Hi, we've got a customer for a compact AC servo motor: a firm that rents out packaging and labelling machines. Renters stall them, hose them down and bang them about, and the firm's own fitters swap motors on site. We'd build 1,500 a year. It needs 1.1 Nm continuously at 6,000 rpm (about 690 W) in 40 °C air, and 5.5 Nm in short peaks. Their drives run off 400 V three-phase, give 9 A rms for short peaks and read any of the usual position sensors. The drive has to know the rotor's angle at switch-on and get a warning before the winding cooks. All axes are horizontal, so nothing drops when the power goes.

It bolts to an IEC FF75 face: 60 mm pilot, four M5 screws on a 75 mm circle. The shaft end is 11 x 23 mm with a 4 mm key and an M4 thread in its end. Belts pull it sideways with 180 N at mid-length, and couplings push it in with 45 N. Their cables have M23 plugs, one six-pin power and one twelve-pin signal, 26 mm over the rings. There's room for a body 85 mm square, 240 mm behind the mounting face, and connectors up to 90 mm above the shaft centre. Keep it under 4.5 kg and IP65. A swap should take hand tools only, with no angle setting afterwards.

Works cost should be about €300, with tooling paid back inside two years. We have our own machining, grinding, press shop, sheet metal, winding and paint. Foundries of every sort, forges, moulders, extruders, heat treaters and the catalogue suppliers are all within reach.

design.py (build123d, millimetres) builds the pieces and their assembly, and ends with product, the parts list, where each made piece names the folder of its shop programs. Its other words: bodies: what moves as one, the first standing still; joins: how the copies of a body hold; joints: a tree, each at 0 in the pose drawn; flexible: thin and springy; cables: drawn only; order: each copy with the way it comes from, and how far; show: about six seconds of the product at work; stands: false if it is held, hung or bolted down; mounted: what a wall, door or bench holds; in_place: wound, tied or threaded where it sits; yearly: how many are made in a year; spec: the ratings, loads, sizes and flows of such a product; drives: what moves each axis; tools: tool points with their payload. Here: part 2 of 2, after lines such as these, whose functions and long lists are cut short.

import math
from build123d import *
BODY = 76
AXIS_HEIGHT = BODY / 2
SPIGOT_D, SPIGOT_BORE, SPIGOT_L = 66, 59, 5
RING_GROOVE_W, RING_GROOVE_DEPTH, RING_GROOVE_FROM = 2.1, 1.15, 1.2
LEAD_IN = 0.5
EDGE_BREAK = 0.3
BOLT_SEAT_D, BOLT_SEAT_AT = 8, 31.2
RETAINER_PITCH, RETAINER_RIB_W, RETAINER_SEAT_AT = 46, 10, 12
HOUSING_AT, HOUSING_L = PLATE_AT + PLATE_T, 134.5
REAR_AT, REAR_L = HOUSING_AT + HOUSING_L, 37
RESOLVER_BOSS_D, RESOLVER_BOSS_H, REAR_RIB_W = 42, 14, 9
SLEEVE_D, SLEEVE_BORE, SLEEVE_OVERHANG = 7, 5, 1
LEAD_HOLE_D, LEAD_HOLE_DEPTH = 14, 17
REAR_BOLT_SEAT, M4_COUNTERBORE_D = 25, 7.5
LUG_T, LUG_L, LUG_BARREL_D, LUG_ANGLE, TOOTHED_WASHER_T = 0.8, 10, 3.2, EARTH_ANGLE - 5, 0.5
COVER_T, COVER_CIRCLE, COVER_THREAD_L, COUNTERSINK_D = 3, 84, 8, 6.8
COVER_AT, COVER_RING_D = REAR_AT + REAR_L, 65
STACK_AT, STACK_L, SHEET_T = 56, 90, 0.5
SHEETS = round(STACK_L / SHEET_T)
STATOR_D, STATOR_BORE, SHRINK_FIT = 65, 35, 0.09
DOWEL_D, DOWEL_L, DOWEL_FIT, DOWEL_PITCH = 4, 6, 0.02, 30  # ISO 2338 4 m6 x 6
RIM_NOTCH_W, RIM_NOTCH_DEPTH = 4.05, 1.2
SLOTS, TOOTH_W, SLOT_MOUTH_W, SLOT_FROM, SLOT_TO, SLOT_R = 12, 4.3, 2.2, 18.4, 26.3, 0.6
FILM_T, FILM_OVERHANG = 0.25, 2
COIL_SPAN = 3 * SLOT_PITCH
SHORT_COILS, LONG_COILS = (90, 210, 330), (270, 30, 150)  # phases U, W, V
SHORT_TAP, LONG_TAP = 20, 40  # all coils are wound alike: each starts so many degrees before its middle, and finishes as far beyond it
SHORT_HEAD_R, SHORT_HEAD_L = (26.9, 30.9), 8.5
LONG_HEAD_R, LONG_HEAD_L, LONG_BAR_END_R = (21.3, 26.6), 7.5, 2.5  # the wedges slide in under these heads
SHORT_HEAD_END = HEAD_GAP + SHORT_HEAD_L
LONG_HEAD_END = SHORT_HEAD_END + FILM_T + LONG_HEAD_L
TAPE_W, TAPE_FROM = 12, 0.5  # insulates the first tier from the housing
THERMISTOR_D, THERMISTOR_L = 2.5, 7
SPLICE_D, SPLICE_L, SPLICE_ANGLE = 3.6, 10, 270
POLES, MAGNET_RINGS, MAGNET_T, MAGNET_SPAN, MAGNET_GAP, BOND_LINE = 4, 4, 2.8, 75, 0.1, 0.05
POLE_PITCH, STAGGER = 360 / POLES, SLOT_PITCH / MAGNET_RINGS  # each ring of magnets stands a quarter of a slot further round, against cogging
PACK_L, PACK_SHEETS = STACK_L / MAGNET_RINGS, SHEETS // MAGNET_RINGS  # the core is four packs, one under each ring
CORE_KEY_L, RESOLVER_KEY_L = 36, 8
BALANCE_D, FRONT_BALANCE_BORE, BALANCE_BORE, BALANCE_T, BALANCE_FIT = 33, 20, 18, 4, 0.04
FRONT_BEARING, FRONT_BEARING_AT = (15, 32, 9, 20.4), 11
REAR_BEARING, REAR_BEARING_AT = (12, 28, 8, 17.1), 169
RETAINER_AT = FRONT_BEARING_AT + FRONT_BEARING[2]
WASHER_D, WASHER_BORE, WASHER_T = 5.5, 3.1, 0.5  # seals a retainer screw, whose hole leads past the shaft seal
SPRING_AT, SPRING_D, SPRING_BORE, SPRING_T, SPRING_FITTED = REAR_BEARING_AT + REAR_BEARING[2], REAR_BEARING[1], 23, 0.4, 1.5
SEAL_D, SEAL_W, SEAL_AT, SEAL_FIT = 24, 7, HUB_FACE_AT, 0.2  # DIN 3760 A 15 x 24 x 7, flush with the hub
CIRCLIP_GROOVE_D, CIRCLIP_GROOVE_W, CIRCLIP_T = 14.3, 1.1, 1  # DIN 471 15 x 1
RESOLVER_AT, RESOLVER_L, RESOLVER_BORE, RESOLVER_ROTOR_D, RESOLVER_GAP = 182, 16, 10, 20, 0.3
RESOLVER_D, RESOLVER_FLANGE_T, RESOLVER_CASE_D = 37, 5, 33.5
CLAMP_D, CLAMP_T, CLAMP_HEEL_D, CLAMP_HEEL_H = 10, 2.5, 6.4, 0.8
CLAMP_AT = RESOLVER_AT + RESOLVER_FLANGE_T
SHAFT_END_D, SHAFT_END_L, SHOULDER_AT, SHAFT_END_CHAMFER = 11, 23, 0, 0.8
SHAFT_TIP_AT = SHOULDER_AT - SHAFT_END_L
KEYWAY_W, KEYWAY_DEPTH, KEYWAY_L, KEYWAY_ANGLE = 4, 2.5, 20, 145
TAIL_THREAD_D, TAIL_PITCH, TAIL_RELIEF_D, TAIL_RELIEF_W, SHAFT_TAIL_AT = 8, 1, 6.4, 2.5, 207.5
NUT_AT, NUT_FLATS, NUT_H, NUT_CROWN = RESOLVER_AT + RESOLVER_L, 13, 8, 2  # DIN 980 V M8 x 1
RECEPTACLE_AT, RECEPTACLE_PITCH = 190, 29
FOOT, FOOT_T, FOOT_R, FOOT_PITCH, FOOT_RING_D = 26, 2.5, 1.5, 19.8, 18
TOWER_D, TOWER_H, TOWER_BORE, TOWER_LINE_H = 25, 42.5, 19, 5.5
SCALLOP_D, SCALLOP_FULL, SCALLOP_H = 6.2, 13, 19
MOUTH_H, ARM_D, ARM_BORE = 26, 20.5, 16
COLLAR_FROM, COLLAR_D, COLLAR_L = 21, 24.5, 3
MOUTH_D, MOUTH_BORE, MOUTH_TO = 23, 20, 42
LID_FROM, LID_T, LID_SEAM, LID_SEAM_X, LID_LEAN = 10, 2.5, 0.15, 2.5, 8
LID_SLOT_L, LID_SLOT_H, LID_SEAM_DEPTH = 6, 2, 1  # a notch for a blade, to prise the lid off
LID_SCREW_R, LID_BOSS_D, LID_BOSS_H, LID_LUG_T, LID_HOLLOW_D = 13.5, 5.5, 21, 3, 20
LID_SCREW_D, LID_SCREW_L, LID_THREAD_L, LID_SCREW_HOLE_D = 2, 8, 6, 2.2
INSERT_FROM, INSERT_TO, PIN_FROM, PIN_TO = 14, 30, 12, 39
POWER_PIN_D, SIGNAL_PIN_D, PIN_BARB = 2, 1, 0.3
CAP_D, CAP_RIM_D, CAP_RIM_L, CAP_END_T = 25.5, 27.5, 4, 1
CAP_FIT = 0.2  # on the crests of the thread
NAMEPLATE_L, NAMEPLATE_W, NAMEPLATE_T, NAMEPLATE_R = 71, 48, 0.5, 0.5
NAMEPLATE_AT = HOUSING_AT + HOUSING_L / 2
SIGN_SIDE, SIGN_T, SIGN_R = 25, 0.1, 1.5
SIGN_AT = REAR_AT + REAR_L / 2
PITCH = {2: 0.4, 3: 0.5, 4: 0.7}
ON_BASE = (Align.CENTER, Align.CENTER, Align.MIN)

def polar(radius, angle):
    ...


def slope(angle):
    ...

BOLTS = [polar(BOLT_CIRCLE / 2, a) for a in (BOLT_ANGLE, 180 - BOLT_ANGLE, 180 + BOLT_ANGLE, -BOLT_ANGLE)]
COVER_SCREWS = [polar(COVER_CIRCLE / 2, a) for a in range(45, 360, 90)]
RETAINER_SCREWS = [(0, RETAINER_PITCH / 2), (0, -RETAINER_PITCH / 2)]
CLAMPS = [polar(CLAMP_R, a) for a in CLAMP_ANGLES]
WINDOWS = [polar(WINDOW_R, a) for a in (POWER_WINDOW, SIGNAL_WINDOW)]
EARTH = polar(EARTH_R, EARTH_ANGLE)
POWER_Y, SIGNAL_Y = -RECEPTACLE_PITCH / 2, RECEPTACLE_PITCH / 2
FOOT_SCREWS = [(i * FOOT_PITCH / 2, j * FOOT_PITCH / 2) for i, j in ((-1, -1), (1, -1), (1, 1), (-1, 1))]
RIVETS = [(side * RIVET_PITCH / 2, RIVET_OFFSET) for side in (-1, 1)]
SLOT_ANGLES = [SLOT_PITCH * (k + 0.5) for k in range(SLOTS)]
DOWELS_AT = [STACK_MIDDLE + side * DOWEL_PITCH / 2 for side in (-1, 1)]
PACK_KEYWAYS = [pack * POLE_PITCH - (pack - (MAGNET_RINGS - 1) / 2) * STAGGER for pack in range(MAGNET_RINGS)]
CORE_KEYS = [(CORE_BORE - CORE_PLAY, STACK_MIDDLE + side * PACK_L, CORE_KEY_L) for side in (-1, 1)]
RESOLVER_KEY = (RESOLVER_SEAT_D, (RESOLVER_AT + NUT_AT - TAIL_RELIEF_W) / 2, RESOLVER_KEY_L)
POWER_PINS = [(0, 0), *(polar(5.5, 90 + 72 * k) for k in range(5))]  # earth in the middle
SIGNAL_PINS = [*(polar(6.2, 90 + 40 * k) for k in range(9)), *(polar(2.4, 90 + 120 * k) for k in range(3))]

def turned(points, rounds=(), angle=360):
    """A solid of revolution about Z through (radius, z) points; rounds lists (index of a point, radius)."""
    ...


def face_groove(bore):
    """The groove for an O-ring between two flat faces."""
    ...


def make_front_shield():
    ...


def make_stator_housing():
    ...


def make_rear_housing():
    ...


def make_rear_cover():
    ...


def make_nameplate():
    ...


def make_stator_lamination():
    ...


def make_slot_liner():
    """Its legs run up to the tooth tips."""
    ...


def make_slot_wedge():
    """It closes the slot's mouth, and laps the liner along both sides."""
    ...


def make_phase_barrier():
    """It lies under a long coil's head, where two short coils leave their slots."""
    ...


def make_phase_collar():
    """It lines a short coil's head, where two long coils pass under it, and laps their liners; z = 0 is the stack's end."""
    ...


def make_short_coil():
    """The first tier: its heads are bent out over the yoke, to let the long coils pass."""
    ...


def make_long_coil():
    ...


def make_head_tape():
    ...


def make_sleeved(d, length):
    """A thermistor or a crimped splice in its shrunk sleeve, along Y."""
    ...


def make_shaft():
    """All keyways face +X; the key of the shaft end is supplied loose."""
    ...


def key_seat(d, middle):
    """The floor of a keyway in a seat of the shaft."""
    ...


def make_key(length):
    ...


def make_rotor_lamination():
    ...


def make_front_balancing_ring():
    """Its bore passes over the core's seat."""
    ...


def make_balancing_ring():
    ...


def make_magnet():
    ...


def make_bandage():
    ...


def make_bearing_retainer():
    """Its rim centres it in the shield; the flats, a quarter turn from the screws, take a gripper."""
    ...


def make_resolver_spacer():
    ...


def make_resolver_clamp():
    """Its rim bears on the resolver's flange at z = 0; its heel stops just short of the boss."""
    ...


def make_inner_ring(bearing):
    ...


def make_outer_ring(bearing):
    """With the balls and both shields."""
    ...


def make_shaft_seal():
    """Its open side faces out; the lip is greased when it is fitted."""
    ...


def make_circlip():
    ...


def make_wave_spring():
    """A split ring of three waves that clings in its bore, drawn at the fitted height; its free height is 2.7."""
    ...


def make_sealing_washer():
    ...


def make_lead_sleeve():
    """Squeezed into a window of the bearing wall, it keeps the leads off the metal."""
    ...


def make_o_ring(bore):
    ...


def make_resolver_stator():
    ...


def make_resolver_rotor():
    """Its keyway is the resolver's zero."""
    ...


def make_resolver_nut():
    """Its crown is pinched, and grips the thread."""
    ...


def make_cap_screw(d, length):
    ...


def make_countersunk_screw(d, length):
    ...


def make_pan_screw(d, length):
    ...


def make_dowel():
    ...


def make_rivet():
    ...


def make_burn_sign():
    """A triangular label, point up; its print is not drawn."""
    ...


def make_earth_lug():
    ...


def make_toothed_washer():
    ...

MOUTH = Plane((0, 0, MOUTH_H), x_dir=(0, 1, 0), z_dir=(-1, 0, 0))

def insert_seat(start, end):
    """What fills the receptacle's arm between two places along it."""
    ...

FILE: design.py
def receptacle_housing():
    """Shell and lid as one: foot, tower, arm and threaded mouth."""
    r, collar_to = TOWER_D / 2, COLLAR_FROM + COLLAR_L
    tower = turned([(0, FOOT_T), (r, FOOT_T), (r, TOWER_LINE_H - 0.2), (r - 0.2, TOWER_LINE_H), (r, TOWER_LINE_H + 0.2), (r, TOWER_H - EDGE_BREAK), (r - EDGE_BREAK, TOWER_H), (0, TOWER_H)])
    arm = turned([(0, 0), (ARM_D / 2, 0), (ARM_D / 2, COLLAR_FROM), (COLLAR_D / 2 - LEAD_IN, COLLAR_FROM), (COLLAR_D / 2, COLLAR_FROM + LEAD_IN), (COLLAR_D / 2, collar_to),
                  (MOUTH_D / 2, collar_to), (MOUTH_D / 2, MOUTH_TO - LEAD_IN), (MOUTH_D / 2 - LEAD_IN, MOUTH_TO), (0, MOUTH_TO)])
    way = insert_seat(0, MOUTH_TO)
    scallop = turned([(0, FOOT_T), (SCALLOP_D / 2, FOOT_T), (SCALLOP_D / 2, SCALLOP_FULL), (SCALLOP_D / 4, SCALLOP_H), (0, SCALLOP_H)])
    with BuildPart(mode=Mode.PRIVATE) as housing:
        with BuildSketch():
            RectangleRounded(FOOT, FOOT, FOOT_R)
        extrude(amount=FOOT_T)
        add(tower)
        with Locations(*FOOT_SCREWS):
            add(scallop, mode=Mode.SUBTRACT)
            Cylinder(3.2 / 2, FOOT_T, align=ON_BASE, mode=Mode.SUBTRACT)
        with Locations(MOUTH):
            add(arm)
        with Locations((LID_SCREW_R, 0, LID_FROM + 2)):
            Cylinder(LID_BOSS_D / 2, LID_BOSS_H + LID_LUG_T - LID_FROM - 2, align=ON_BASE)
        with Locations((LID_SCREW_R - 2 + LID_HOLLOW_D / 2, 0, LID_BOSS_H + LID_LUG_T)):
            Cylinder(LID_HOLLOW_D / 2, TOWER_H, align=ON_BASE, mode=Mode.SUBTRACT)
        with Locations((LID_SCREW_R, 0, LID_BOSS_H)):
            Cylinder(LID_SCREW_HOLE_D / 2, LID_LUG_T, align=ON_BASE, mode=Mode.SUBTRACT)
            Cylinder(LID_SCREW_D / 2, LID_THREAD_L, align=(Align.CENTER, Align.CENTER, Align.MAX), mode=Mode.SUBTRACT)
        add(turned([(0, 0), (LEAD_HOLE_D / 2 + 0.5, 0), (LEAD_HOLE_D / 2 + 0.5, FOOT_T), (TOWER_BORE / 2, TOWER_LINE_H), (TOWER_BORE / 2, TOWER_H - LID_T), (0, TOWER_H - LID_T)]), mode=Mode.SUBTRACT)
        with Locations(MOUTH):
            add(way, mode=Mode.SUBTRACT)
        add(face_groove(FOOT_RING_D), mode=Mode.SUBTRACT)
    return housing.part


def lid_zone(seam=0, notch=0):
    """What belongs to the lid: the top, and the back of the tower above the shell's own screw boss."""
    foot, sill = -LID_SEAM_X - seam, LID_FROM - notch
    top = foot - (TOWER_H - LID_FROM) * slope(LID_LEAN)
    with BuildPart(mode=Mode.PRIVATE) as zone:
        with BuildSketch(Plane.XZ):
            Polygon((foot, sill), (foot + LID_SLOT_L, sill), (foot + LID_SLOT_L, LID_FROM), (TOWER_D, LID_FROM), (TOWER_D, TOWER_H), (top, TOWER_H), align=None)
        extrude(amount=TOWER_D, both=True)
        add(turned([(0, TOWER_H - LID_T), (TOWER_BORE / 2 + 0.5, TOWER_H - LID_T), (TOWER_D / 2 + 1, TOWER_H), (0, TOWER_H)]))
        with Locations((LID_SCREW_R, 0, 0)):
            Box(2 * LID_BOSS_D, LID_BOSS_D + 1, LID_BOSS_H, align=ON_BASE, mode=Mode.SUBTRACT)
    return zone.part


def make_receptacle_shell():
    """Seam and notch are shallow: behind them the lid closes tightly."""
    with BuildPart() as seam:
        add(lid_zone(LID_SEAM, LID_SLOT_H))
        Cylinder(TOWER_D / 2 - LID_SEAM_DEPTH, TOWER_H, align=ON_BASE, mode=Mode.SUBTRACT)
    with BuildPart() as shell:
        add(receptacle_housing())
        add(lid_zone(), mode=Mode.SUBTRACT)
        add(seam.part, mode=Mode.SUBTRACT)
    return shell.part


def make_receptacle_lid():
    with BuildPart() as lid:
        add(receptacle_housing())
        add(lid_zone(), mode=Mode.INTERSECT)
    return lid.part


def make_insert(pins, d):
    step = COLLAR_FROM + COLLAR_L
    with BuildPart() as insert:
        add(insert_seat(INSERT_FROM, INSERT_TO))
        with Locations(*pins):
            Cylinder(d / 2, INSERT_TO, align=ON_BASE, mode=Mode.SUBTRACT)
        with Locations((0, -MOUTH_BORE / 2, INSERT_TO)):  # keyway for the plug
            Box(2, 3, 2 * (INSERT_TO - step) - 2, mode=Mode.SUBTRACT)
    return insert.part


def make_pin(d):
    """A crimp contact, caught in the insert between its barrel and a barb."""
    r, barrel, barb = d / 2, 0.7 * d, d / 2 + PIN_BARB
    return turned([(0, PIN_FROM), (barrel, PIN_FROM), (barrel, INSERT_FROM), (r, INSERT_FROM), (r, INSERT_TO), (barb, INSERT_TO), (r, INSERT_TO + 4 * PIN_BARB), (r, PIN_TO), (0, PIN_TO)], [(7, 0.4 * d)])


def make_dust_cap():
    start, end, r, rim = COLLAR_FROM + COLLAR_L, MOUTH_TO + CAP_END_T, CAP_D / 2, CAP_RIM_D / 2
    bore = (MOUTH_D - CAP_FIT) / 2
    outline = [(bore, start), (r, start), (r, end - CAP_RIM_L), (rim, end - CAP_RIM_L), (rim, end), (0, end), (0, MOUTH_TO), (bore, MOUTH_TO)]
    return turned(outline, [(1, 0.6), (3, 0.8), (4, 1.5)])


# ---------------------------------------------------------------- places

AXIS = Location(Plane((0, 0, AXIS_HEIGHT), x_dir=(0, 1, 0), z_dir=(1, 0, 0)))
FORWARD = Rot(180, 0, 0)
POWER_FOOT, SIGNAL_FOOT = (Pos(RECEPTACLE_AT, y, BODY) for y in (POWER_Y, SIGNAL_Y))
STACK_END = STACK_AT + STACK_L
SHORT_FACE_AT, LONG_FACE_AT = STACK_END + SHORT_HEAD_END, STACK_END + LONG_HEAD_END
SHORT_TAP_R, LONG_TAP_R = sum(SHORT_HEAD_R) / 2, sum(LONG_HEAD_R) / 2
LONG_HEAD_AT = LONG_FACE_AT - LONG_HEAD_L / 2
EARTH_AT = REAR_AT + RESOLVER_BOSS_H
RING_GROOVE_MIDDLE = RING_GROOVE_FROM + RING_GROOVE_W / 2


def at(along, across=(0, 0), angle=0):
    """The place of a piece that is built about the motor's axis."""
    return AXIS * Pos(*across, along) * Rot(0, 0, angle)


def pack_angle(pack):
    return KEYWAY_ANGLE - PACK_KEYWAYS[pack]


def pole_angle(pack, pole):
    """Even poles are north."""
    return pack_angle(pack) + (pack + pole) * POLE_PITCH


def key_place(d, middle, _):
    return at(0, angle=KEYWAY_ANGLE) * Location(key_seat(d, middle))


def thermistor_place(angle):
    return at(SHORT_FACE_AT + THERMISTOR_D / 2, polar(SHORT_TAP_R, angle), angle)


SPLICE = at(LONG_HEAD_AT, polar(LONG_HEAD_R[1] + SPLICE_D / 2, SPLICE_ANGLE), SPLICE_ANGLE)
NORTH_POLES, SOUTH_POLES = ([(pack, pole) for pack in range(MAGNET_RINGS) for pole in range(first, POLES, 2)] for first in (0, 1))


if __name__ == "__main__":
    stator_sheet, rotor_sheet, liner, wedge, barrier = make_stator_lamination(), make_rotor_lamination(), make_slot_liner(), make_slot_wedge(), make_phase_barrier()
    short_coil, long_coil, magnet, core_key, clamp = make_short_coil(), make_long_coil(), make_magnet(), make_key(CORE_KEY_L), make_resolver_clamp()
    phase_collar, thermistor, dowel = make_phase_collar(), make_sleeved(THERMISTOR_D, THERMISTOR_L), make_dowel()
    shell, lid, lid_screw, cap = make_receptacle_shell(), make_receptacle_lid(), make_cap_screw(LID_SCREW_D, LID_SCREW_L), make_dust_cap()
    power_pin, signal_pin, rivet, burn_sign = make_pin(POWER_PIN_D), make_pin(SIGNAL_PIN_D), make_rivet(), make_burn_sign()
    front_screw, rear_screw, retainer_screw, clamp_screw = make_cap_screw(4, 16), make_cap_screw(4, 35), make_cap_screw(3, 12), make_cap_screw(3, 8)
    foot_screw, cover_screw = make_pan_screw(3, 8), make_countersunk_screw(3, 10)
    spigot_ring, foot_ring = make_o_ring(SPIGOT_D - 2 * RING_GROOVE_DEPTH), make_o_ring(FOOT_RING_D + 0.5)
    head_tape, lead_sleeve, sealing_washer = make_head_tape(), make_lead_sleeve(), make_sealing_washer()
    feet, mouth, lid_seat = (POWER_FOOT, SIGNAL_FOOT), Location(MOUTH), Pos(LID_SCREW_R, 0, LID_BOSS_H + LID_LUG_T)
    assembly = Compound(children=[
        at(HOUSING_AT) * make_stator_housing(),  # Stator housing-1
        at(0) * make_front_shield(),  # Front shield-1
        at(REAR_AT) * make_rear_housing(),  # Rear housing-1
        at(COVER_AT - RING_GROOVE_DEPTH / 2) * make_o_ring(COVER_RING_D),  # Cover O-ring-1
        *[at(REAR_AT - SLEEVE_OVERHANG, p) * lead_sleeve for p in WINDOWS],  # Lead sleeve
        at(COVER_AT) * make_rear_cover(),  # Rear cover-1
        *[at(z) * spigot_ring for z in (HOUSING_AT + RING_GROOVE_MIDDLE, REAR_AT - RING_GROOVE_MIDDLE)],  # Spigot O-ring
        *[at(BOLT_SEAT_AT, p) * FORWARD * front_screw for p in BOLTS],  # Front screw
        *[at(REAR_AT + REAR_BOLT_SEAT, p) * rear_screw for p in BOLTS],  # Rear screw
        *[at(COVER_AT + COVER_T - 0.04, p) * cover_screw for p in COVER_SCREWS],  # Cover screw
        Pos(NAMEPLATE_AT, 0, BODY) * make_nameplate(),  # Nameplate-1
        *[Pos(NAMEPLATE_AT + x, y, BODY + NAMEPLATE_T) * rivet for x, y in RIVETS],  # Plate rivet
        *[Location(Plane((SIGN_AT, side * BODY / 2, AXIS_HEIGHT), x_dir=(-side, 0, 0), z_dir=(0, side, 0))) * burn_sign for side in (1, -1)],  # Burn sign
        *[at(STACK_AT + k * SHEET_T) * stator_sheet for k in range(SHEETS)],  # Stator lamination
        *[Pos(x, 0, AXIS_HEIGHT + STATOR_D / 2 - RIM_NOTCH_DEPTH) * dowel for x in DOWELS_AT],  # Stator dowel
        *[at(STACK_AT, angle=a) * liner for a in SLOT_ANGLES],  # Slot liner
        *[at(STACK_AT, angle=a) * wedge for a in SLOT_ANGLES],  # Slot wedge
        *[at(STACK_AT, angle=a) * short_coil for a in SHORT_COILS],  # Short coil
        *[at(STACK_AT, angle=a) * long_coil for a in LONG_COILS],  # Long coil
        *[at(z, angle=a) * barrier for z in (STACK_AT - SHORT_HEAD_END - FILM_T, STACK_END + SHORT_HEAD_END) for a in LONG_COILS],  # Phase barrier
        *[at(z, angle=a) * way * phase_collar for z, way in ((STACK_AT, FORWARD), (STACK_END, Rot())) for a in SHORT_COILS],  # Phase collar
        *[at(z) * head_tape for z in (STACK_AT - TAPE_FROM - TAPE_W, STACK_END + TAPE_FROM)],  # Head tape
        *[thermistor_place(a) * thermistor for a in SHORT_COILS],  # Thermistor
        SPLICE * make_sleeved(SPLICE_D, SPLICE_L),  # Star splice-1
        at(0, angle=KEYWAY_ANGLE) * make_shaft(),  # Shaft-1
        *[key_place(*key) * core_key for key in CORE_KEYS],  # Core key
        *[at(STACK_AT + k * SHEET_T, angle=pack_angle(k // PACK_SHEETS)) * rotor_sheet for k in range(SHEETS)],  # Rotor lamination
        at(STACK_AT - BALANCE_T) * make_front_balancing_ring(),  # Front balancing ring-1
        at(STACK_END) * make_balancing_ring(),  # Balancing ring-1
        *[at(STACK_AT + MAGNET_GAP / 2 + pack * PACK_L, angle=pole_angle(pack, pole)) * magnet for pack, pole in NORTH_POLES],  # North magnet
        *[at(STACK_AT + MAGNET_GAP / 2 + pack * PACK_L, angle=pole_angle(pack, pole)) * magnet for pack, pole in SOUTH_POLES],  # South magnet
        at(STACK_AT) * make_bandage(),  # Bandage-1
        at(FRONT_BEARING_AT) * make_inner_ring(FRONT_BEARING),  # Front bearing inner ring-1
        at(FRONT_BEARING_AT) * make_outer_ring(FRONT_BEARING),  # Front bearing outer ring-1
        at(FRONT_BEARING_AT - CIRCLIP_T) * make_circlip(),  # Circlip-1
        at(RETAINER_AT) * make_bearing_retainer(),  # Bearing retainer-1
        *[at(RETAINER_SEAT_AT - WASHER_T, p) * sealing_washer for p in RETAINER_SCREWS],  # Sealing washer
        *[at(RETAINER_SEAT_AT - WASHER_T, p) * FORWARD * retainer_screw for p in RETAINER_SCREWS],  # Retainer screw
        at(SEAL_AT) * make_shaft_seal(),  # Shaft seal-1
        at(REAR_BEARING_AT) * make_inner_ring(REAR_BEARING),  # Rear bearing inner ring-1
        at(REAR_BEARING_AT) * make_outer_ring(REAR_BEARING),  # Rear bearing outer ring-1
        at(SPRING_AT) * make_wave_spring(),  # Wave spring-1
        at(SPRING_AT) * make_resolver_spacer(),  # Resolver spacer-1
        key_place(*RESOLVER_KEY) * make_key(RESOLVER_KEY_L),  # Resolver key-1
        at(RESOLVER_AT, angle=KEYWAY_ANGLE) * make_resolver_rotor(),  # Resolver rotor-1
        at(RESOLVER_AT) * make_resolver_stator(),  # Resolver stator-1
        at(NUT_AT) * make_resolver_nut(),  # Resolver nut-1
        *[at(CLAMP_AT, p) * clamp for p in CLAMPS],  # Resolver clamp
        *[at(CLAMP_AT + CLAMP_T, p) * clamp_screw for p in CLAMPS],  # Clamp screw
        at(EARTH_AT, EARTH) * make_toothed_washer(),  # Toothed washer-1
        at(EARTH_AT + TOOTHED_WASHER_T, EARTH, LUG_ANGLE) * make_earth_lug(),  # Earth lug-1
        at(EARTH_AT + TOOTHED_WASHER_T + LUG_T, EARTH) * make_pan_screw(4, 8),  # Earth screw-1
        POWER_FOOT * shell,  # Power shell-1
        POWER_FOOT * lid,  # Power lid-1
        POWER_FOOT * lid_seat * lid_screw,  # Power lid screw-1
        POWER_FOOT * mouth * make_insert(POWER_PINS, POWER_PIN_D),  # Power insert-1
        *[POWER_FOOT * mouth * Pos(*p) * power_pin for p in POWER_PINS],  # Power pin
        SIGNAL_FOOT * shell,  # Signal shell-1
        SIGNAL_FOOT * lid,  # Signal lid-1
        SIGNAL_FOOT * lid_seat * lid_screw,  # Signal lid screw-1
        SIGNAL_FOOT * mouth * make_insert(SIGNAL_PINS, SIGNAL_PIN_D),  # Signal insert-1
        *[SIGNAL_FOOT * mouth * Pos(*p) * signal_pin for p in SIGNAL_PINS],  # Signal pin
        *[foot * Pos(0, 0, RING_GROOVE_DEPTH / 2) * foot_ring for foot in feet],  # Foot O-ring
        *[foot * Pos(*p, FOOT_T) * foot_screw for foot in feet for p in FOOT_SCREWS],  # Foot screw
        *[foot * mouth * cap for foot in feet],  # Dust cap
    ])


def copies(piece, count):
    return [f"{piece}-{k + 1}" for k in range(count)]


STATOR_SHEETS, ROTOR_SHEETS = copies("Stator lamination", SHEETS), copies("Rotor lamination", SHEETS)
PACKS = [ROTOR_SHEETS[k:k + PACK_SHEETS] for k in range(0, SHEETS, PACK_SHEETS)]
LINERS, WEDGES, BARRIERS, PHASE_COLLARS = copies("Slot liner", SLOTS), copies("Slot wedge", SLOTS), copies("Phase barrier", 6), copies("Phase collar", 6)
MAGNETS = {copy: place for kind, places in (("North", NORTH_POLES), ("South", SOUTH_POLES)) for copy, place in zip(copies(f"{kind} magnet", len(places)), places)}
KEYS, BALANCING_RINGS = [*copies("Core key", 2), "Resolver key-1"], ["Front balancing ring-1", "Balancing ring-1"]
FRONT_RINGS, REAR_RINGS = ([f"{end} bearing {ring} ring-1" for ring in ("inner", "outer")] for end in ("Front", "Rear"))
FRONT, REAR, TOP = [-1, 0, 0], [1, 0, 0], [0, 0, 1]
SHAFT_MIDDLE = [SHAFT_TIP_AT + SHAFT_END_L / 2, 0, AXIS_HEIGHT]
BLACK = "#2b3038 paint"
POWER_RECEPTACLE = "M23 angled power receptacle, 6 pins, 630 V 20 A, IP67"
SIGNAL_RECEPTACLE = "M23 angled signal receptacle, 12 pins, 160 V 7 A, IP67"
RESOLVER = "frameless resolver, size 15, 2 poles, 7 V 10 kHz, ratio 0.5"
MAGNET = "NdFeB arc magnet N35UH, nickel plated, magnetised radially"
WINDING = "winding coil, 62 turns of enamelled copper wire 0.63 mm, class H"
LAMINATE = f"aramid-polyimide laminate {FILM_T} mm, class H"


def coil_in(slot_angle):
    """The coil that has a bar in this slot."""
    return next(f"{name}-{k + 1}" for name, angles in (("Short coil", SHORT_COILS), ("Long coil", LONG_COILS)) for k, a in enumerate(angles) if (slot_angle - a + COIL_SPAN / 2) % 360 in (0, COIL_SPAN))


def put(names, way, travel):
    return {"put": [names] if isinstance(names, str) else names, "from": way, "travel": travel}


def stacking(sheets):
    return [put(sheet, REAR, 2 * SHEET_T) for sheet in sheets]


def outward(angle, by=1):
    return [0, *polar(by, angle)]


def wedges_of(tier):
    return [wedge for wedge, angle in zip(WEDGES, SLOT_ANGLES) if coil_in(angle).startswith(tier)]


def shell_steps(kind, screws):
    """The shell goes on without its lid, so a straight driver reaches the rear screws; the front ones go in under the arm, and the driver leans 7 degrees."""
    front = [screw for screw, (x, _) in zip(screws, FOOT_SCREWS) if x < 0]
    return [put(f"{kind} shell-1", TOP, 50), put([screw for screw in screws if screw not in front], TOP, 50), *[{"put": [screw], "path": [[0, 0, 8.2], [-8, 0, 0]]} for screw in front]]


def wiring_steps(kind, pins):
    """The leads are drawn out of the mouth and crimped, the insert is pushed home, their slack is laid in the open tower, and the lid closes it."""
    return [put([f"{kind} insert-1", *copies(f"{kind} pin", len(pins))], FRONT, 35), put(f"{kind} lid-1", TOP, 40), put(f"{kind} lid screw-1", TOP, 25)]


POWER_LEAD_D, COIL_LEAD_D, SIGNAL_LEAD_D, BEND = 1.5, 1, 0.8, 3.3
# Each kind of lead has its own lane round the rear end turns, as (along, radius).
PHASE_LANE, JUMPER_LANE, TAIL_LANE, SENSOR_LANE = (LONG_FACE_AT + 2, 21.7), (LONG_FACE_AT - 0.5, 29), (SHORT_FACE_AT + 3.5, 30.5), (SHORT_FACE_AT + 1, 27.8)


def spot(along, radius, angle):
    y, z = polar(radius, angle)
    return along, y, AXIS_HEIGHT + z


def lane(along, radius, first, last):
    """Corners of a lead that is laced round the end turns."""
    count = math.ceil(abs(last - first) / 20)
    return [spot(along, radius, first + (last - first) * k / count) for k in range(count + 1)]


def up_to_pin(start, foot_y, pin):
    """From a corner under a receptacle up its tower and forward into the crimp of a pin."""
    y, z = foot_y + pin[0], BODY + MOUTH_H - pin[1]
    return [start, (start[0], y, z), (RECEPTACLE_AT - PIN_FROM, y, z)]


def through_window(window, offset, start_at, turn_at, foot_y, pin):
    """From a corner before the bearing wall through one of its windows to a pin."""
    y, z = window[0] + offset[0], AXIS_HEIGHT + window[1] + offset[1]
    return [(start_at, y, z), *up_to_pin((turn_at, y, z), foot_y, pin)]


def lead(d, colour, corners):
    """A lead along these corners, bent at each to BEND diameters."""
    points = [Vector(c) for c in corners]
    ways = [(b - a).normalized() for a, b in zip(points, points[1:])]
    through = [(points[0], ways[0])]
    for point, before, after in zip(points[1:], ways, ways[1:]):
        reach = BEND * d * slope(before.get_angle(after) / 2)
        through += [(point - before * reach, before), (point + after * reach, after)]
    through.append((points[-1], ways[-1]))
    return {"d": d, "finish": f"{colour} plastic", "through": [["frame", [round(v, 2) for v in p], [round(v, 3) for v in w]] for p, w in through]}


def splice_end(side, offset):
    """A point just outside the star splice, and its mouth."""
    return [tuple((SPLICE * Pos(0, side * (SPLICE_L / 2 + out), offset)).position) for out in (2.5, 0)]


def thermistor_end(phase, side):
    """The end of a phase's thermistor, and a point just outside it."""
    return [tuple((thermistor_place(SHORT_COILS[phase]) * Pos(0, side * (THERMISTOR_L / 2 + out), 0)).position) for out in (0, 1.5)]


def earth_end():
    return [tuple((at(EARTH_AT + TOOTHED_WASHER_T, EARTH, LUG_ANGLE) * Pos(0, -LUG_L - out, LUG_BARREL_D / 2)).position) for out in (0, 3)]


def long_tap(phase, end, lean):
    """The start or the finish of a phase's long coil, and the corner, lean degrees further round, where its lead turns into a lane."""
    angle = LONG_COILS[phase] + end * LONG_TAP
    return [spot(LONG_FACE_AT, LONG_TAP_R, angle), spot(PHASE_LANE[0], LONG_TAP_R, angle + lean)]


def short_tap(phase, end, rise_to):
    """The start or the finish of a phase's short coil, and the corner where its lead turns into a lane."""
    return [spot(along, SHORT_TAP_R, SHORT_COILS[phase] + end * SHORT_TAP) for along in (SHORT_FACE_AT, rise_to)]


def jumper(phase):
    first, last = LONG_COILS[phase] + LONG_TAP, LONG_COILS[phase] + 180 - SHORT_TAP
    return [*long_tap(phase, FINISH, 6), *lane(*JUMPER_LANE, first + 26, last - 15), *short_tap(phase, START, JUMPER_LANE[0])[::-1]]


def sensor_run(phase, turn):
    """From a phase's thermistor on round the end turns."""
    return [*thermistor_end(phase, 1), *lane(*SENSOR_LANE, SHORT_COILS[phase] + 17, SHORT_COILS[phase] + turn)]


# Each phase runs from its pin into the start of its long coil, from that coil's finish to the start of its short coil, and from that one's finish to the star.
# Its two coils lie two poles apart, and so their voltages add.
# Fed in the order U, V, W, the shaft turns clockwise as seen from its end (IEC 60034-8)
U, W, V = range(3)
START, FINISH = -1, 1
PHASE_LEADS = [
    lead(POWER_LEAD_D, "black", [*long_tap(U, START, -6), *lane(*PHASE_LANE, 208, 145), *through_window(WINDOWS[0], (-1.4, 0.4), PHASE_LANE[0], 188, POWER_Y, POWER_PINS[2])]),
    lead(POWER_LEAD_D, "brown", [long_tap(V, START, 0)[0], *through_window(WINDOWS[0], (1.2, 1), REAR_AT - 4, 186, POWER_Y, POWER_PINS[1])]),
    lead(POWER_LEAD_D, "grey", [*long_tap(W, START, 6), *lane(*PHASE_LANE, 12, 98), *through_window(WINDOWS[0], (0.4, -1.3), PHASE_LANE[0], 190, POWER_Y, POWER_PINS[5])]),
]
EARTH_LEAD = lead(POWER_LEAD_D, "#9ac22e", [*earth_end(), spot(196, 27.5, 150), *up_to_pin(spot(194, 28, 123), POWER_Y, POWER_PINS[0])])
JUMPERS = [lead(COIL_LEAD_D, "#b8733a", jumper(phase)) for phase in (U, V, W)]
STAR_TAILS = [
    lead(COIL_LEAD_D, "#b8733a", [*short_tap(U, FINISH, TAIL_LANE[0]), *lane(*TAIL_LANE, 122, 180), *lane(TAIL_LANE[0] + 1.2, TAIL_LANE[1], 200, 240), *splice_end(-1, 0.6)]),
    lead(COIL_LEAD_D, "#b8733a", [*short_tap(W, FINISH, TAIL_LANE[0]), *splice_end(-1, -0.6)]),
    lead(COIL_LEAD_D, "#b8733a", [*short_tap(V, FINISH, TAIL_LANE[0]), *lane(*TAIL_LANE, 338, 300), *splice_end(1, 0)]),
]
THERMISTOR_LEADS = [
    lead(SIGNAL_LEAD_D, "blue", [*thermistor_end(U, -1), spot(LONG_HEAD_AT, SENSOR_LANE[1], 75), spot(LONG_FACE_AT + 1, SENSOR_LANE[1], 66), *through_window(WINDOWS[1], (-0.8, 0), REAR_AT - 3, 185, SIGNAL_Y, SIGNAL_PINS[1])]),
    *[lead(SIGNAL_LEAD_D, "blue", [*sensor_run(phase, 103), *thermistor_end(phase + 1, -1)[::-1]]) for phase in (U, W)],
    lead(SIGNAL_LEAD_D, "blue", [*sensor_run(V, 75), spot(LONG_FACE_AT + 1, SENSOR_LANE[1], 54), *through_window(WINDOWS[1], (0.8, 0), REAR_AT - 3, 187, SIGNAL_Y, SIGNAL_PINS[8])]),
]
RESOLVER_LEADS = [
    lead(SIGNAL_LEAD_D, colour, [spot(191 + 1.5 * (k // 2), RESOLVER_CASE_D / 2, 62 - 4 * (k % 2)), *up_to_pin(spot(191 + 1.5 * (k // 2), 27, 60 - 3 * (k % 2)), SIGNAL_Y, pin)])
    for k, (colour, pin) in enumerate(zip(("white", "orange", "red", "black", "yellow", "green"), [SIGNAL_PINS[n] for n in (2, 7, 3, 6, 4, 5)]))]

product = {
    "name": "AC servo motor with resolver, 1.1 N m, 6000 rpm",
    "yearly": 1500,
    "pieces": {
        "Stator housing": {"folder": "stator_housing", "material": "aluminium 6063-T6", "finish": BLACK},
        "Front shield": {"folder": "front_shield", "material": "aluminium A356", "finish": BLACK},

        "Rear housing": {"folder": "rear_housing", "material": "aluminium A356", "finish": BLACK},
        "Rear cover": {"folder": "rear_cover", "material": "aluminium 5052-H32", "finish": BLACK},
        "Nameplate": {"folder": "nameplate", "material": "aluminium 5052-H32", "finish": "#4a525c paint"},
        # Both kinds of sheet are stamped from strip to EN 10106, coated with the varnish that insulates them and bonds the baked stack
        "Stator lamination": {"folder": "stator_lamination", "material": "electrical steel M400-50A", "finish": "steel"},
        "Rotor lamination": {"folder": "rotor_lamination", "material": "electrical steel M400-50A", "finish": "steel"},
        # These four are not bought ready: they are cut and folded from bought sheet in the winding shop
        "Slot liner": {"bought": LAMINATE + ", slot liner", "finish": "#efe6c8 plastic", "grams": 0.6},
        "Slot wedge": {"bought": LAMINATE + ", slot wedge", "finish": "#d9c48f plastic", "grams": 0.25},
        "Phase barrier": {"bought": LAMINATE + ", phase barrier", "finish": "#efe6c8 plastic", "grams": 0.08},
        "Phase collar": {"bought": LAMINATE + ", phase collar", "finish": "#efe6c8 plastic", "grams": 0.12},
        "Shaft": {"folder": "shaft", "material": "steel C45", "finish": "steel",
                  "threads": [{"male": True, "d": TAIL_THREAD_D, "pitch": TAIL_PITCH, "from": [0, 0, SHAFT_TAIL_AT], "to": [0, 0, NUT_AT]}]},
        "Front balancing ring": {"folder": "front_balancing_ring", "material": "brass C360", "finish": "brass"},
        "Balancing ring": {"folder": "balancing_ring", "material": "brass C360", "finish": "brass"},
        "Bearing retainer": {"folder": "bearing_retainer", "material": "structural steel S355", "finish": "zinc steel"},
        "Resolver spacer": {"folder": "resolver_spacer", "material": "stainless steel 303", "finish": "stainless steel"},
        "Resolver clamp": {"folder": "resolver_clamp", "material": "stainless steel 303", "finish": "stainless steel"},
        # The coils are not bought ready: they are wound from bought wire and drawn in through the slot mouths. Each is drawn as one solid
        "Short coil": {"bought": WINDING + ", first tier", "material": "copper", "finish": "copper", "grams": 54},
        "Long coil": {"bought": WINDING + ", second tier", "material": "copper", "finish": "copper", "grams": 55},
        "Head tape": {"bought": "adhesive glass-cloth tape 12 x 0.25, class H", "finish": "#e8e2d0 plastic", "grams": 0.8},
        "Thermistor": {"bought": "sleeved bead of a triple PTC thermistor DIN 44082, 150 C", "finish": "#2f5fb0 plastic", "grams": 0.3},
        "Star splice": {"bought": "crimp splice in a glass-silk sleeve", "finish": "#e8e2d0 plastic", "grams": 0.6},
        "North magnet": {"bought": MAGNET + ", north outward and marked", "finish": "nickel", "grams": 9.3},
        "South magnet": {"bought": MAGNET + ", south outward", "finish": "nickel", "grams": 9.3},
        "Core key": {"bought": f"parallel key DIN 6885 A 3 x 3 x {CORE_KEY_L}", "material": "steel C45", "finish": "steel", "grams": 2.5},
        "Resolver key": {"bought": f"parallel key DIN 6885 A 3 x 3 x {RESOLVER_KEY_L}", "material": "steel C45", "finish": "steel", "grams": 0.5},
        "Stator dowel": {"bought": f"ISO2338 {DOWEL_D}x{DOWEL_L}"},
        "Bandage": {"bought": "glass-fibre banding tape with epoxy resin, 2 layers of 0.15 mm", "finish": "#c9c27a plastic", "grams": 5.4},
        "Front bearing inner ring": {"bought": "BEARING 6002"},  # both bearings 2Z C3 with high-temperature grease; balls and shields go with the outer ring
        "Front bearing outer ring": {"bought": "BEARING 6002"},
        "Rear bearing inner ring": {"bought": "BEARING 6001"},
        "Rear bearing outer ring": {"bought": "BEARING 6001"},
        "Circlip": {"bought": "circlip DIN 471 15 x 1", "material": "spring steel", "finish": "blackened steel", "flexible": True, "grams": 0.7},
        "Wave spring": {"bought": "gap-type wave spring for a 28 mm bore, free height 2.7, 60 N at 1.5", "material": "spring steel", "finish": "blackened steel", "flexible": True, "grams": 0.6},
        "Shaft seal": {"bought": "radial shaft seal DIN 3760 A 15 x 24 x 7, FKM", "material": "rubber FKM", "finish": "black rubber", "grams": 3},
        "Spigot O-ring": {"bought": "ORING 63x1.5"},  # FKM, as are all O-rings; drawn stretched onto its groove
        "Cover O-ring": {"bought": "ORING 65x1.5"},
        "Foot O-ring": {"bought": "ORING 18.5x1.5"},
        "Lead sleeve": {"bought": "silicone tube 5 x 7, cut to 7 mm", "material": "silicone", "finish": "#b5482f rubber", "grams": 0.15},
        "Sealing washer": {"bought": "soft copper sealing washer for M3, 3.1 x 5.5 x 0.5", "material": "copper", "finish": "copper", "grams": 0.07},
        "Resolver stator": {"bought": RESOLVER, "finish": "stainless steel", "grams": 55},
        "Resolver rotor": {"bought": RESOLVER, "finish": "steel", "grams": 22},
        "Resolver nut": {"bought": "all-metal lock nut DIN 980 V M8 x 1", "finish": "zinc steel", "grams": 5.5,
                         "threads": [{"male": False, "d": TAIL_THREAD_D, "pitch": TAIL_PITCH, "from": [0, 0, 0], "to": [0, 0, NUT_H]}]},
        # All screws but the earth screw are set in medium threadlocker, which is not drawn
        "Front screw": {"bought": "ISO4762 M4x16", "finish": "blackened steel"},
        "Rear screw": {"bought": "ISO4762 M4x35"},
        "Retainer screw": {"bought": "ISO4762 M3x12"},
        "Clamp screw": {"bought": "ISO4762 M3x8"},
        "Cover screw": {"bought": "ISO10642 M3x10", "finish": "blackened steel"},
        "Foot screw": {"bought": "ISO7045 M3x8", "finish": "blackened steel"},
        "Earth screw": {"bought": "ISO7045 M4x8"},
        "Toothed washer": {"bought": "toothed washer DIN 6797 A 4.3", "material": "spring steel", "finish": "zinc steel", "grams": 0.1},
        "Earth lug": {"bought": "ring terminal DIN 46234 4-1, tinned copper", "material": "copper", "finish": "tin", "grams": 0.6},
        "Plate rivet": {"bought": "grooved drive rivet ISO 8746 2 x 4", "material": "stainless steel 304", "finish": "stainless steel", "grams": 0.15},
        "Burn sign": {"bought": f"hot-surface sign ISO 7010 W017, {SIGN_SIDE} mm, self-adhesive polyester for 150 C", "finish": "#f2c200 plastic", "grams": 0.04},
        **{f"{kind} {part}": {"bought": unit, **looks} for kind, unit, pin_grams in (("Power", POWER_RECEPTACLE, 0.8), ("Signal", SIGNAL_RECEPTACLE, 0.2)) for part, looks in (
            ("shell", {"material": "zinc", "finish": BLACK, "grams": 72,
                       "threads": [{"male": False, "d": LID_SCREW_D, "pitch": PITCH[LID_SCREW_D], "from": [LID_SCREW_R, 0, LID_BOSS_H], "to": [LID_SCREW_R, 0, LID_BOSS_H - LID_THREAD_L]}]}),
            ("lid", {"material": "zinc", "finish": BLACK, "grams": 28}),
            ("lid screw", {"finish": "blackened steel", "grams": 0.3,
                           "threads": [{"male": True, "d": LID_SCREW_D, "pitch": PITCH[LID_SCREW_D], "from": [0, 0, 0], "to": [0, 0, -LID_SCREW_L]}]}),
            ("insert", {"material": "PA6-GF30 V0", "finish": "#d8731f plastic", "grams": 5}),
            ("pin", {"material": "brass C360", "finish": "gold", "grams": pin_grams}))},
        "Dust cap": {"bought": "push-on dust cap for M23, polyethylene", "material": "LDPE", "finish": "#cdd6e0 plastic", "grams": 2.4},
    },
    "bodies": {
        "frame": ["Stator housing-1"],
        "rotor": ["Shaft-1", *KEYS, *ROTOR_SHEETS, *BALANCING_RINGS, *MAGNETS, "Bandage-1", FRONT_RINGS[0], REAR_RINGS[0], "Circlip-1", "Resolver spacer-1", "Resolver rotor-1", "Resolver nut-1"],
    },
    "joins": [
        *[[a, b, "glue"] for stack in (STATOR_SHEETS, ROTOR_SHEETS) for a, b in zip(stack, stack[1:])],  # bonding varnish
        # The stack is shrunk into the housing at 130 C, on a film of retaining compound for 200 C, which also seals the dowels and is not drawn
        *[[sheet, "Stator housing-1", "press"] for sheet in STATOR_SHEETS],
        *[[dowel, "Stator housing-1", "press"] for dowel in copies("Stator dowel", 2)],
        *[[sheet, "Shaft-1", "glue"] for sheet in ROTOR_SHEETS],  # the same retaining compound
        *[[key, "Shaft-1", "press"] for key in KEYS],  # keyways P9
        *[[film, coil_in(a), "glue"] for films in (LINERS, WEDGES) for film, a in zip(films, SLOT_ANGLES)],  # impregnating resin
        *[[liner, STATOR_SHEETS[SHEETS // 2], "glue"] for liner in LINERS],
        *[[barrier, f"Long coil-{k % 3 + 1}", "glue"] for k, barrier in enumerate(BARRIERS)],
        *[[collar, f"Short coil-{k % 3 + 1}", "glue"] for k, collar in enumerate(PHASE_COLLARS)],
        *[[tape, coil, "glue"] for tape in copies("Head tape", 2) for coil in copies("Short coil", 3)],
        *[[bead, coil, "glue"] for bead, coil in zip(copies("Thermistor", 3), copies("Short coil", 3))],
        ["Star splice-1", f"Long coil-{LONG_COILS.index(SPLICE_ANGLE) + 1}", "glue"],
        *[[ring, "Shaft-1", "press"] for ring in (*BALANCING_RINGS, FRONT_RINGS[0], REAR_RINGS[0])],
        *[[magnet, PACKS[pack][PACK_SHEETS // 2], "glue"] for magnet, (pack, _) in MAGNETS.items()],
        *[["Bandage-1", magnet, "glue"] for magnet in MAGNETS],
        ["Wave spring-1", "Rear housing-1", "press"],  # it only clings in the bore by its own spring
        *[[sleeve, "Rear housing-1", "press"] for sleeve in copies("Lead sleeve", 2)],
        ["Shaft seal-1", "Front shield-1", "press"],
        *[[rivet, "Stator housing-1", "press"] for rivet in copies("Plate rivet", 2)],
        *[[sign, "Rear housing-1", "glue"] for sign in copies("Burn sign", 2)],
        *[[f"{kind} insert-1", f"{kind} shell-1", "snap"] for kind in ("Power", "Signal")],
        ["Dust cap-1", "Power shell-1", "press"],
        ["Dust cap-2", "Signal shell-1", "press"],
    ],
    "joints": [{"name": "shaft", "type": "hinge", "on": "frame", "moves": "rotor", "at": [0, 0, AXIS_HEIGHT], "axis": [1, 0, 0]}],
    "drives": [{"joint": "shaft", "by": ["Short coil-1", "North magnet-1"], "rated": 1.1, "peak": 5.5, "speed": 36000, "brake": False}],
    "tools": [{"on": "Shaft-1", "at": SHAFT_MIDDLE, "payload_kg": 18}],  # the radial load of 180 N that the shaft may carry, given as a weight
    # Supply, all from an amplifier outside, which also limits the current and makes the emergency stop:
    #   phases U, V, W   560 V link, 263 V induced at 6000 rpm, 2.3 A at stall, 9 A peak: three power pins and leads of 0.75 mm2 to the coils;
    #                    in each phase a sleeved jumper joins the long and the short coil, and a sleeved tail goes to the star splice
    #   earth            the middle power pin and a lead of 0.75 mm2 to its own screw in the rear housing
    #   resolver         7 V 10 kHz 50 mA: excitation, sine and cosine on six signal pins
    #   thermistors      2.5 V 2 mA: three beads in series, one on each phase, on two signal pins, to the amplifier's trip input
    # Four signal pins stay free, and so do the two power pins for a brake. The leads are laced to the end turns; their lacing and slack are left out
    "cables": [*PHASE_LEADS, EARTH_LEAD, *JUMPERS, *STAR_TAILS, *THERMISTOR_LEADS, *RESOLVER_LEADS],
    "order": [
        {"put": ["Stator housing-1"]},
        {"group": "stator", "steps": [
            *stacking(STATOR_SHEETS),
            put(LINERS, REAR, 95),
            {"put": copies("Short coil", 3), "in_place": "wound"},
            put(wedges_of("Short"), REAR, 105),
            put(PHASE_COLLARS[:3], FRONT, 20),
            put(PHASE_COLLARS[3:], REAR, 20),
            put(BARRIERS[:3], FRONT, 10),
            put(BARRIERS[3:], REAR, 10),
            {"put": copies("Long coil", 3), "in_place": "wound"},
            put(wedges_of("Long"), REAR, 115),
            put(copies("Thermistor", 3), REAR, 10),
            put("Star splice-1", outward(SPLICE_ANGLE), 10),
            {"put": copies("Head tape", 2), "in_place": "wound"}]},
        put("@stator", FRONT, 135),
        put(copies("Stator dowel", 2), TOP, 10),
        # The front bearing is clamped in its shield on the bench, with the retainer in full view.
        {"group": "front end", "steps": [
            {"put": ["Front shield-1"]},
            put(FRONT_RINGS, REAR, 35),
            put("Bearing retainer-1", REAR, 25),
            put(copies("Sealing washer", 2), FRONT, 20),
            put(copies("Retainer screw", 2), FRONT, 30),
            put("Spigot O-ring-1", REAR, 10)]},
        {"group": "rotor", "steps": [
            {"put": ["Shaft-1"]},
            put("Front balancing ring-1", REAR, 160),
            put(copies("Core key", 2), outward(KEYWAY_ANGLE), 10),
            *[step for k, pack in enumerate(PACKS) for step in ({"group": f"pack {k + 1}", "steps": stacking(pack)}, put(f"@pack {k + 1}", REAR, 155 - k * PACK_L))],
            put("Balancing ring-1", REAR, 65),
            *[put(magnet, outward(pole_angle(*place)), 10) for magnet, place in MAGNETS.items()],
            {"put": ["Bandage-1"], "in_place": "wound"},
            put(REAR_RINGS, REAR, 40),
            # A tube presses on the inner ring through the empty seal seat, and the circlip follows the same way.
            put("@front end", FRONT, 70),
            put("Circlip-1", FRONT, 35)]},
        put("@rotor", FRONT, 175),
        # The front screws go in sideways behind the flange, and take a ball-end key.
        *[{"put": [screw], "path": [[-17, 0, 0], [0, math.copysign(15, y), 0]]} for screw, (y, _) in zip(copies("Front screw", 4), BOLTS)],
        {"group": "rear end", "steps": [{"put": ["Rear housing-1"]}, put(copies("Lead sleeve", 2), REAR, 40), put("Spigot O-ring-2", FRONT, 10), put("Wave spring-1", FRONT, 15)]},
        put("@rear end", REAR, 45),
        put(copies("Rear screw", 4), REAR, 50),
        put("Resolver spacer-1", REAR, 35),
        {"put": ["Resolver key-1"], "path": [outward(KEYWAY_ANGLE, 4), [30, 0, 0]]},
        # The keys and the dowels fix the resolver's zero to within a few degrees. With direct current in U and V, its stator is turned the rest of the way before the clamps are tightened.
        put(["Resolver rotor-1", "Resolver stator-1"], REAR, 30),
        put("Resolver nut-1", REAR, 15),
        put(copies("Resolver clamp", 3), REAR, 25),
        put(copies("Clamp screw", 3), REAR, 30),
        put("Toothed washer-1", REAR, 25),
        put("Earth lug-1", REAR, 25),
        put("Earth screw-1", REAR, 30),
        put(copies("Foot O-ring", 2), TOP, 10),
        *shell_steps("Power", copies("Foot screw", 8)[:4]),
        *shell_steps("Signal", copies("Foot screw", 8)[4:]),
        *wiring_steps("Power", POWER_PINS),
        *wiring_steps("Signal", SIGNAL_PINS),
        put("Cover O-ring-1", REAR, 10),
        put("Rear cover-1", REAR, 10),
        put(copies("Cover screw", 4), REAR, 15),
        put("Shaft seal-1", FRONT, 35),
        put("Nameplate-1", TOP, 10),
        put(copies("Plate rivet", 2), TOP, 10),
        *[put(sign, outward(angle), 10) for sign, angle in zip(copies("Burn sign", 2), (0, 180))],
        put(copies("Dust cap", 2), FRONT, 25),
    ],
    "show": [{"move": {"shaft": 90}, "seconds": 1}, {"move": {"shaft": -180}, "seconds": 1.5}, {"move": {"shaft": 1440}, "seconds": 3.5, "steady": True}],
    "stands": False,
    "mounted": ["Front shield-1"],
    "spec": {
        "size": [COVER_AT + COVER_T - SHAFT_TIP_AT, BODY + 2 * SIGN_T, BODY + TOWER_H],
        "grams": 3700,
        "mates": [["Front shield-1", "PCD 75"], ["Shaft-1", "M4"]],
        "volts": 400, "watts": 690, "ip": 65,
        "loads": [{"on": "Shaft-1", "newtons": 180, "way": [0, 0, -1], "at": SHAFT_MIDDLE}, {"on": "Shaft-1", "newtons": 45, "way": REAR, "at": SHAFT_MIDDLE}, {"joint": "shaft", "newton_metres": 5.5}],
    },
}
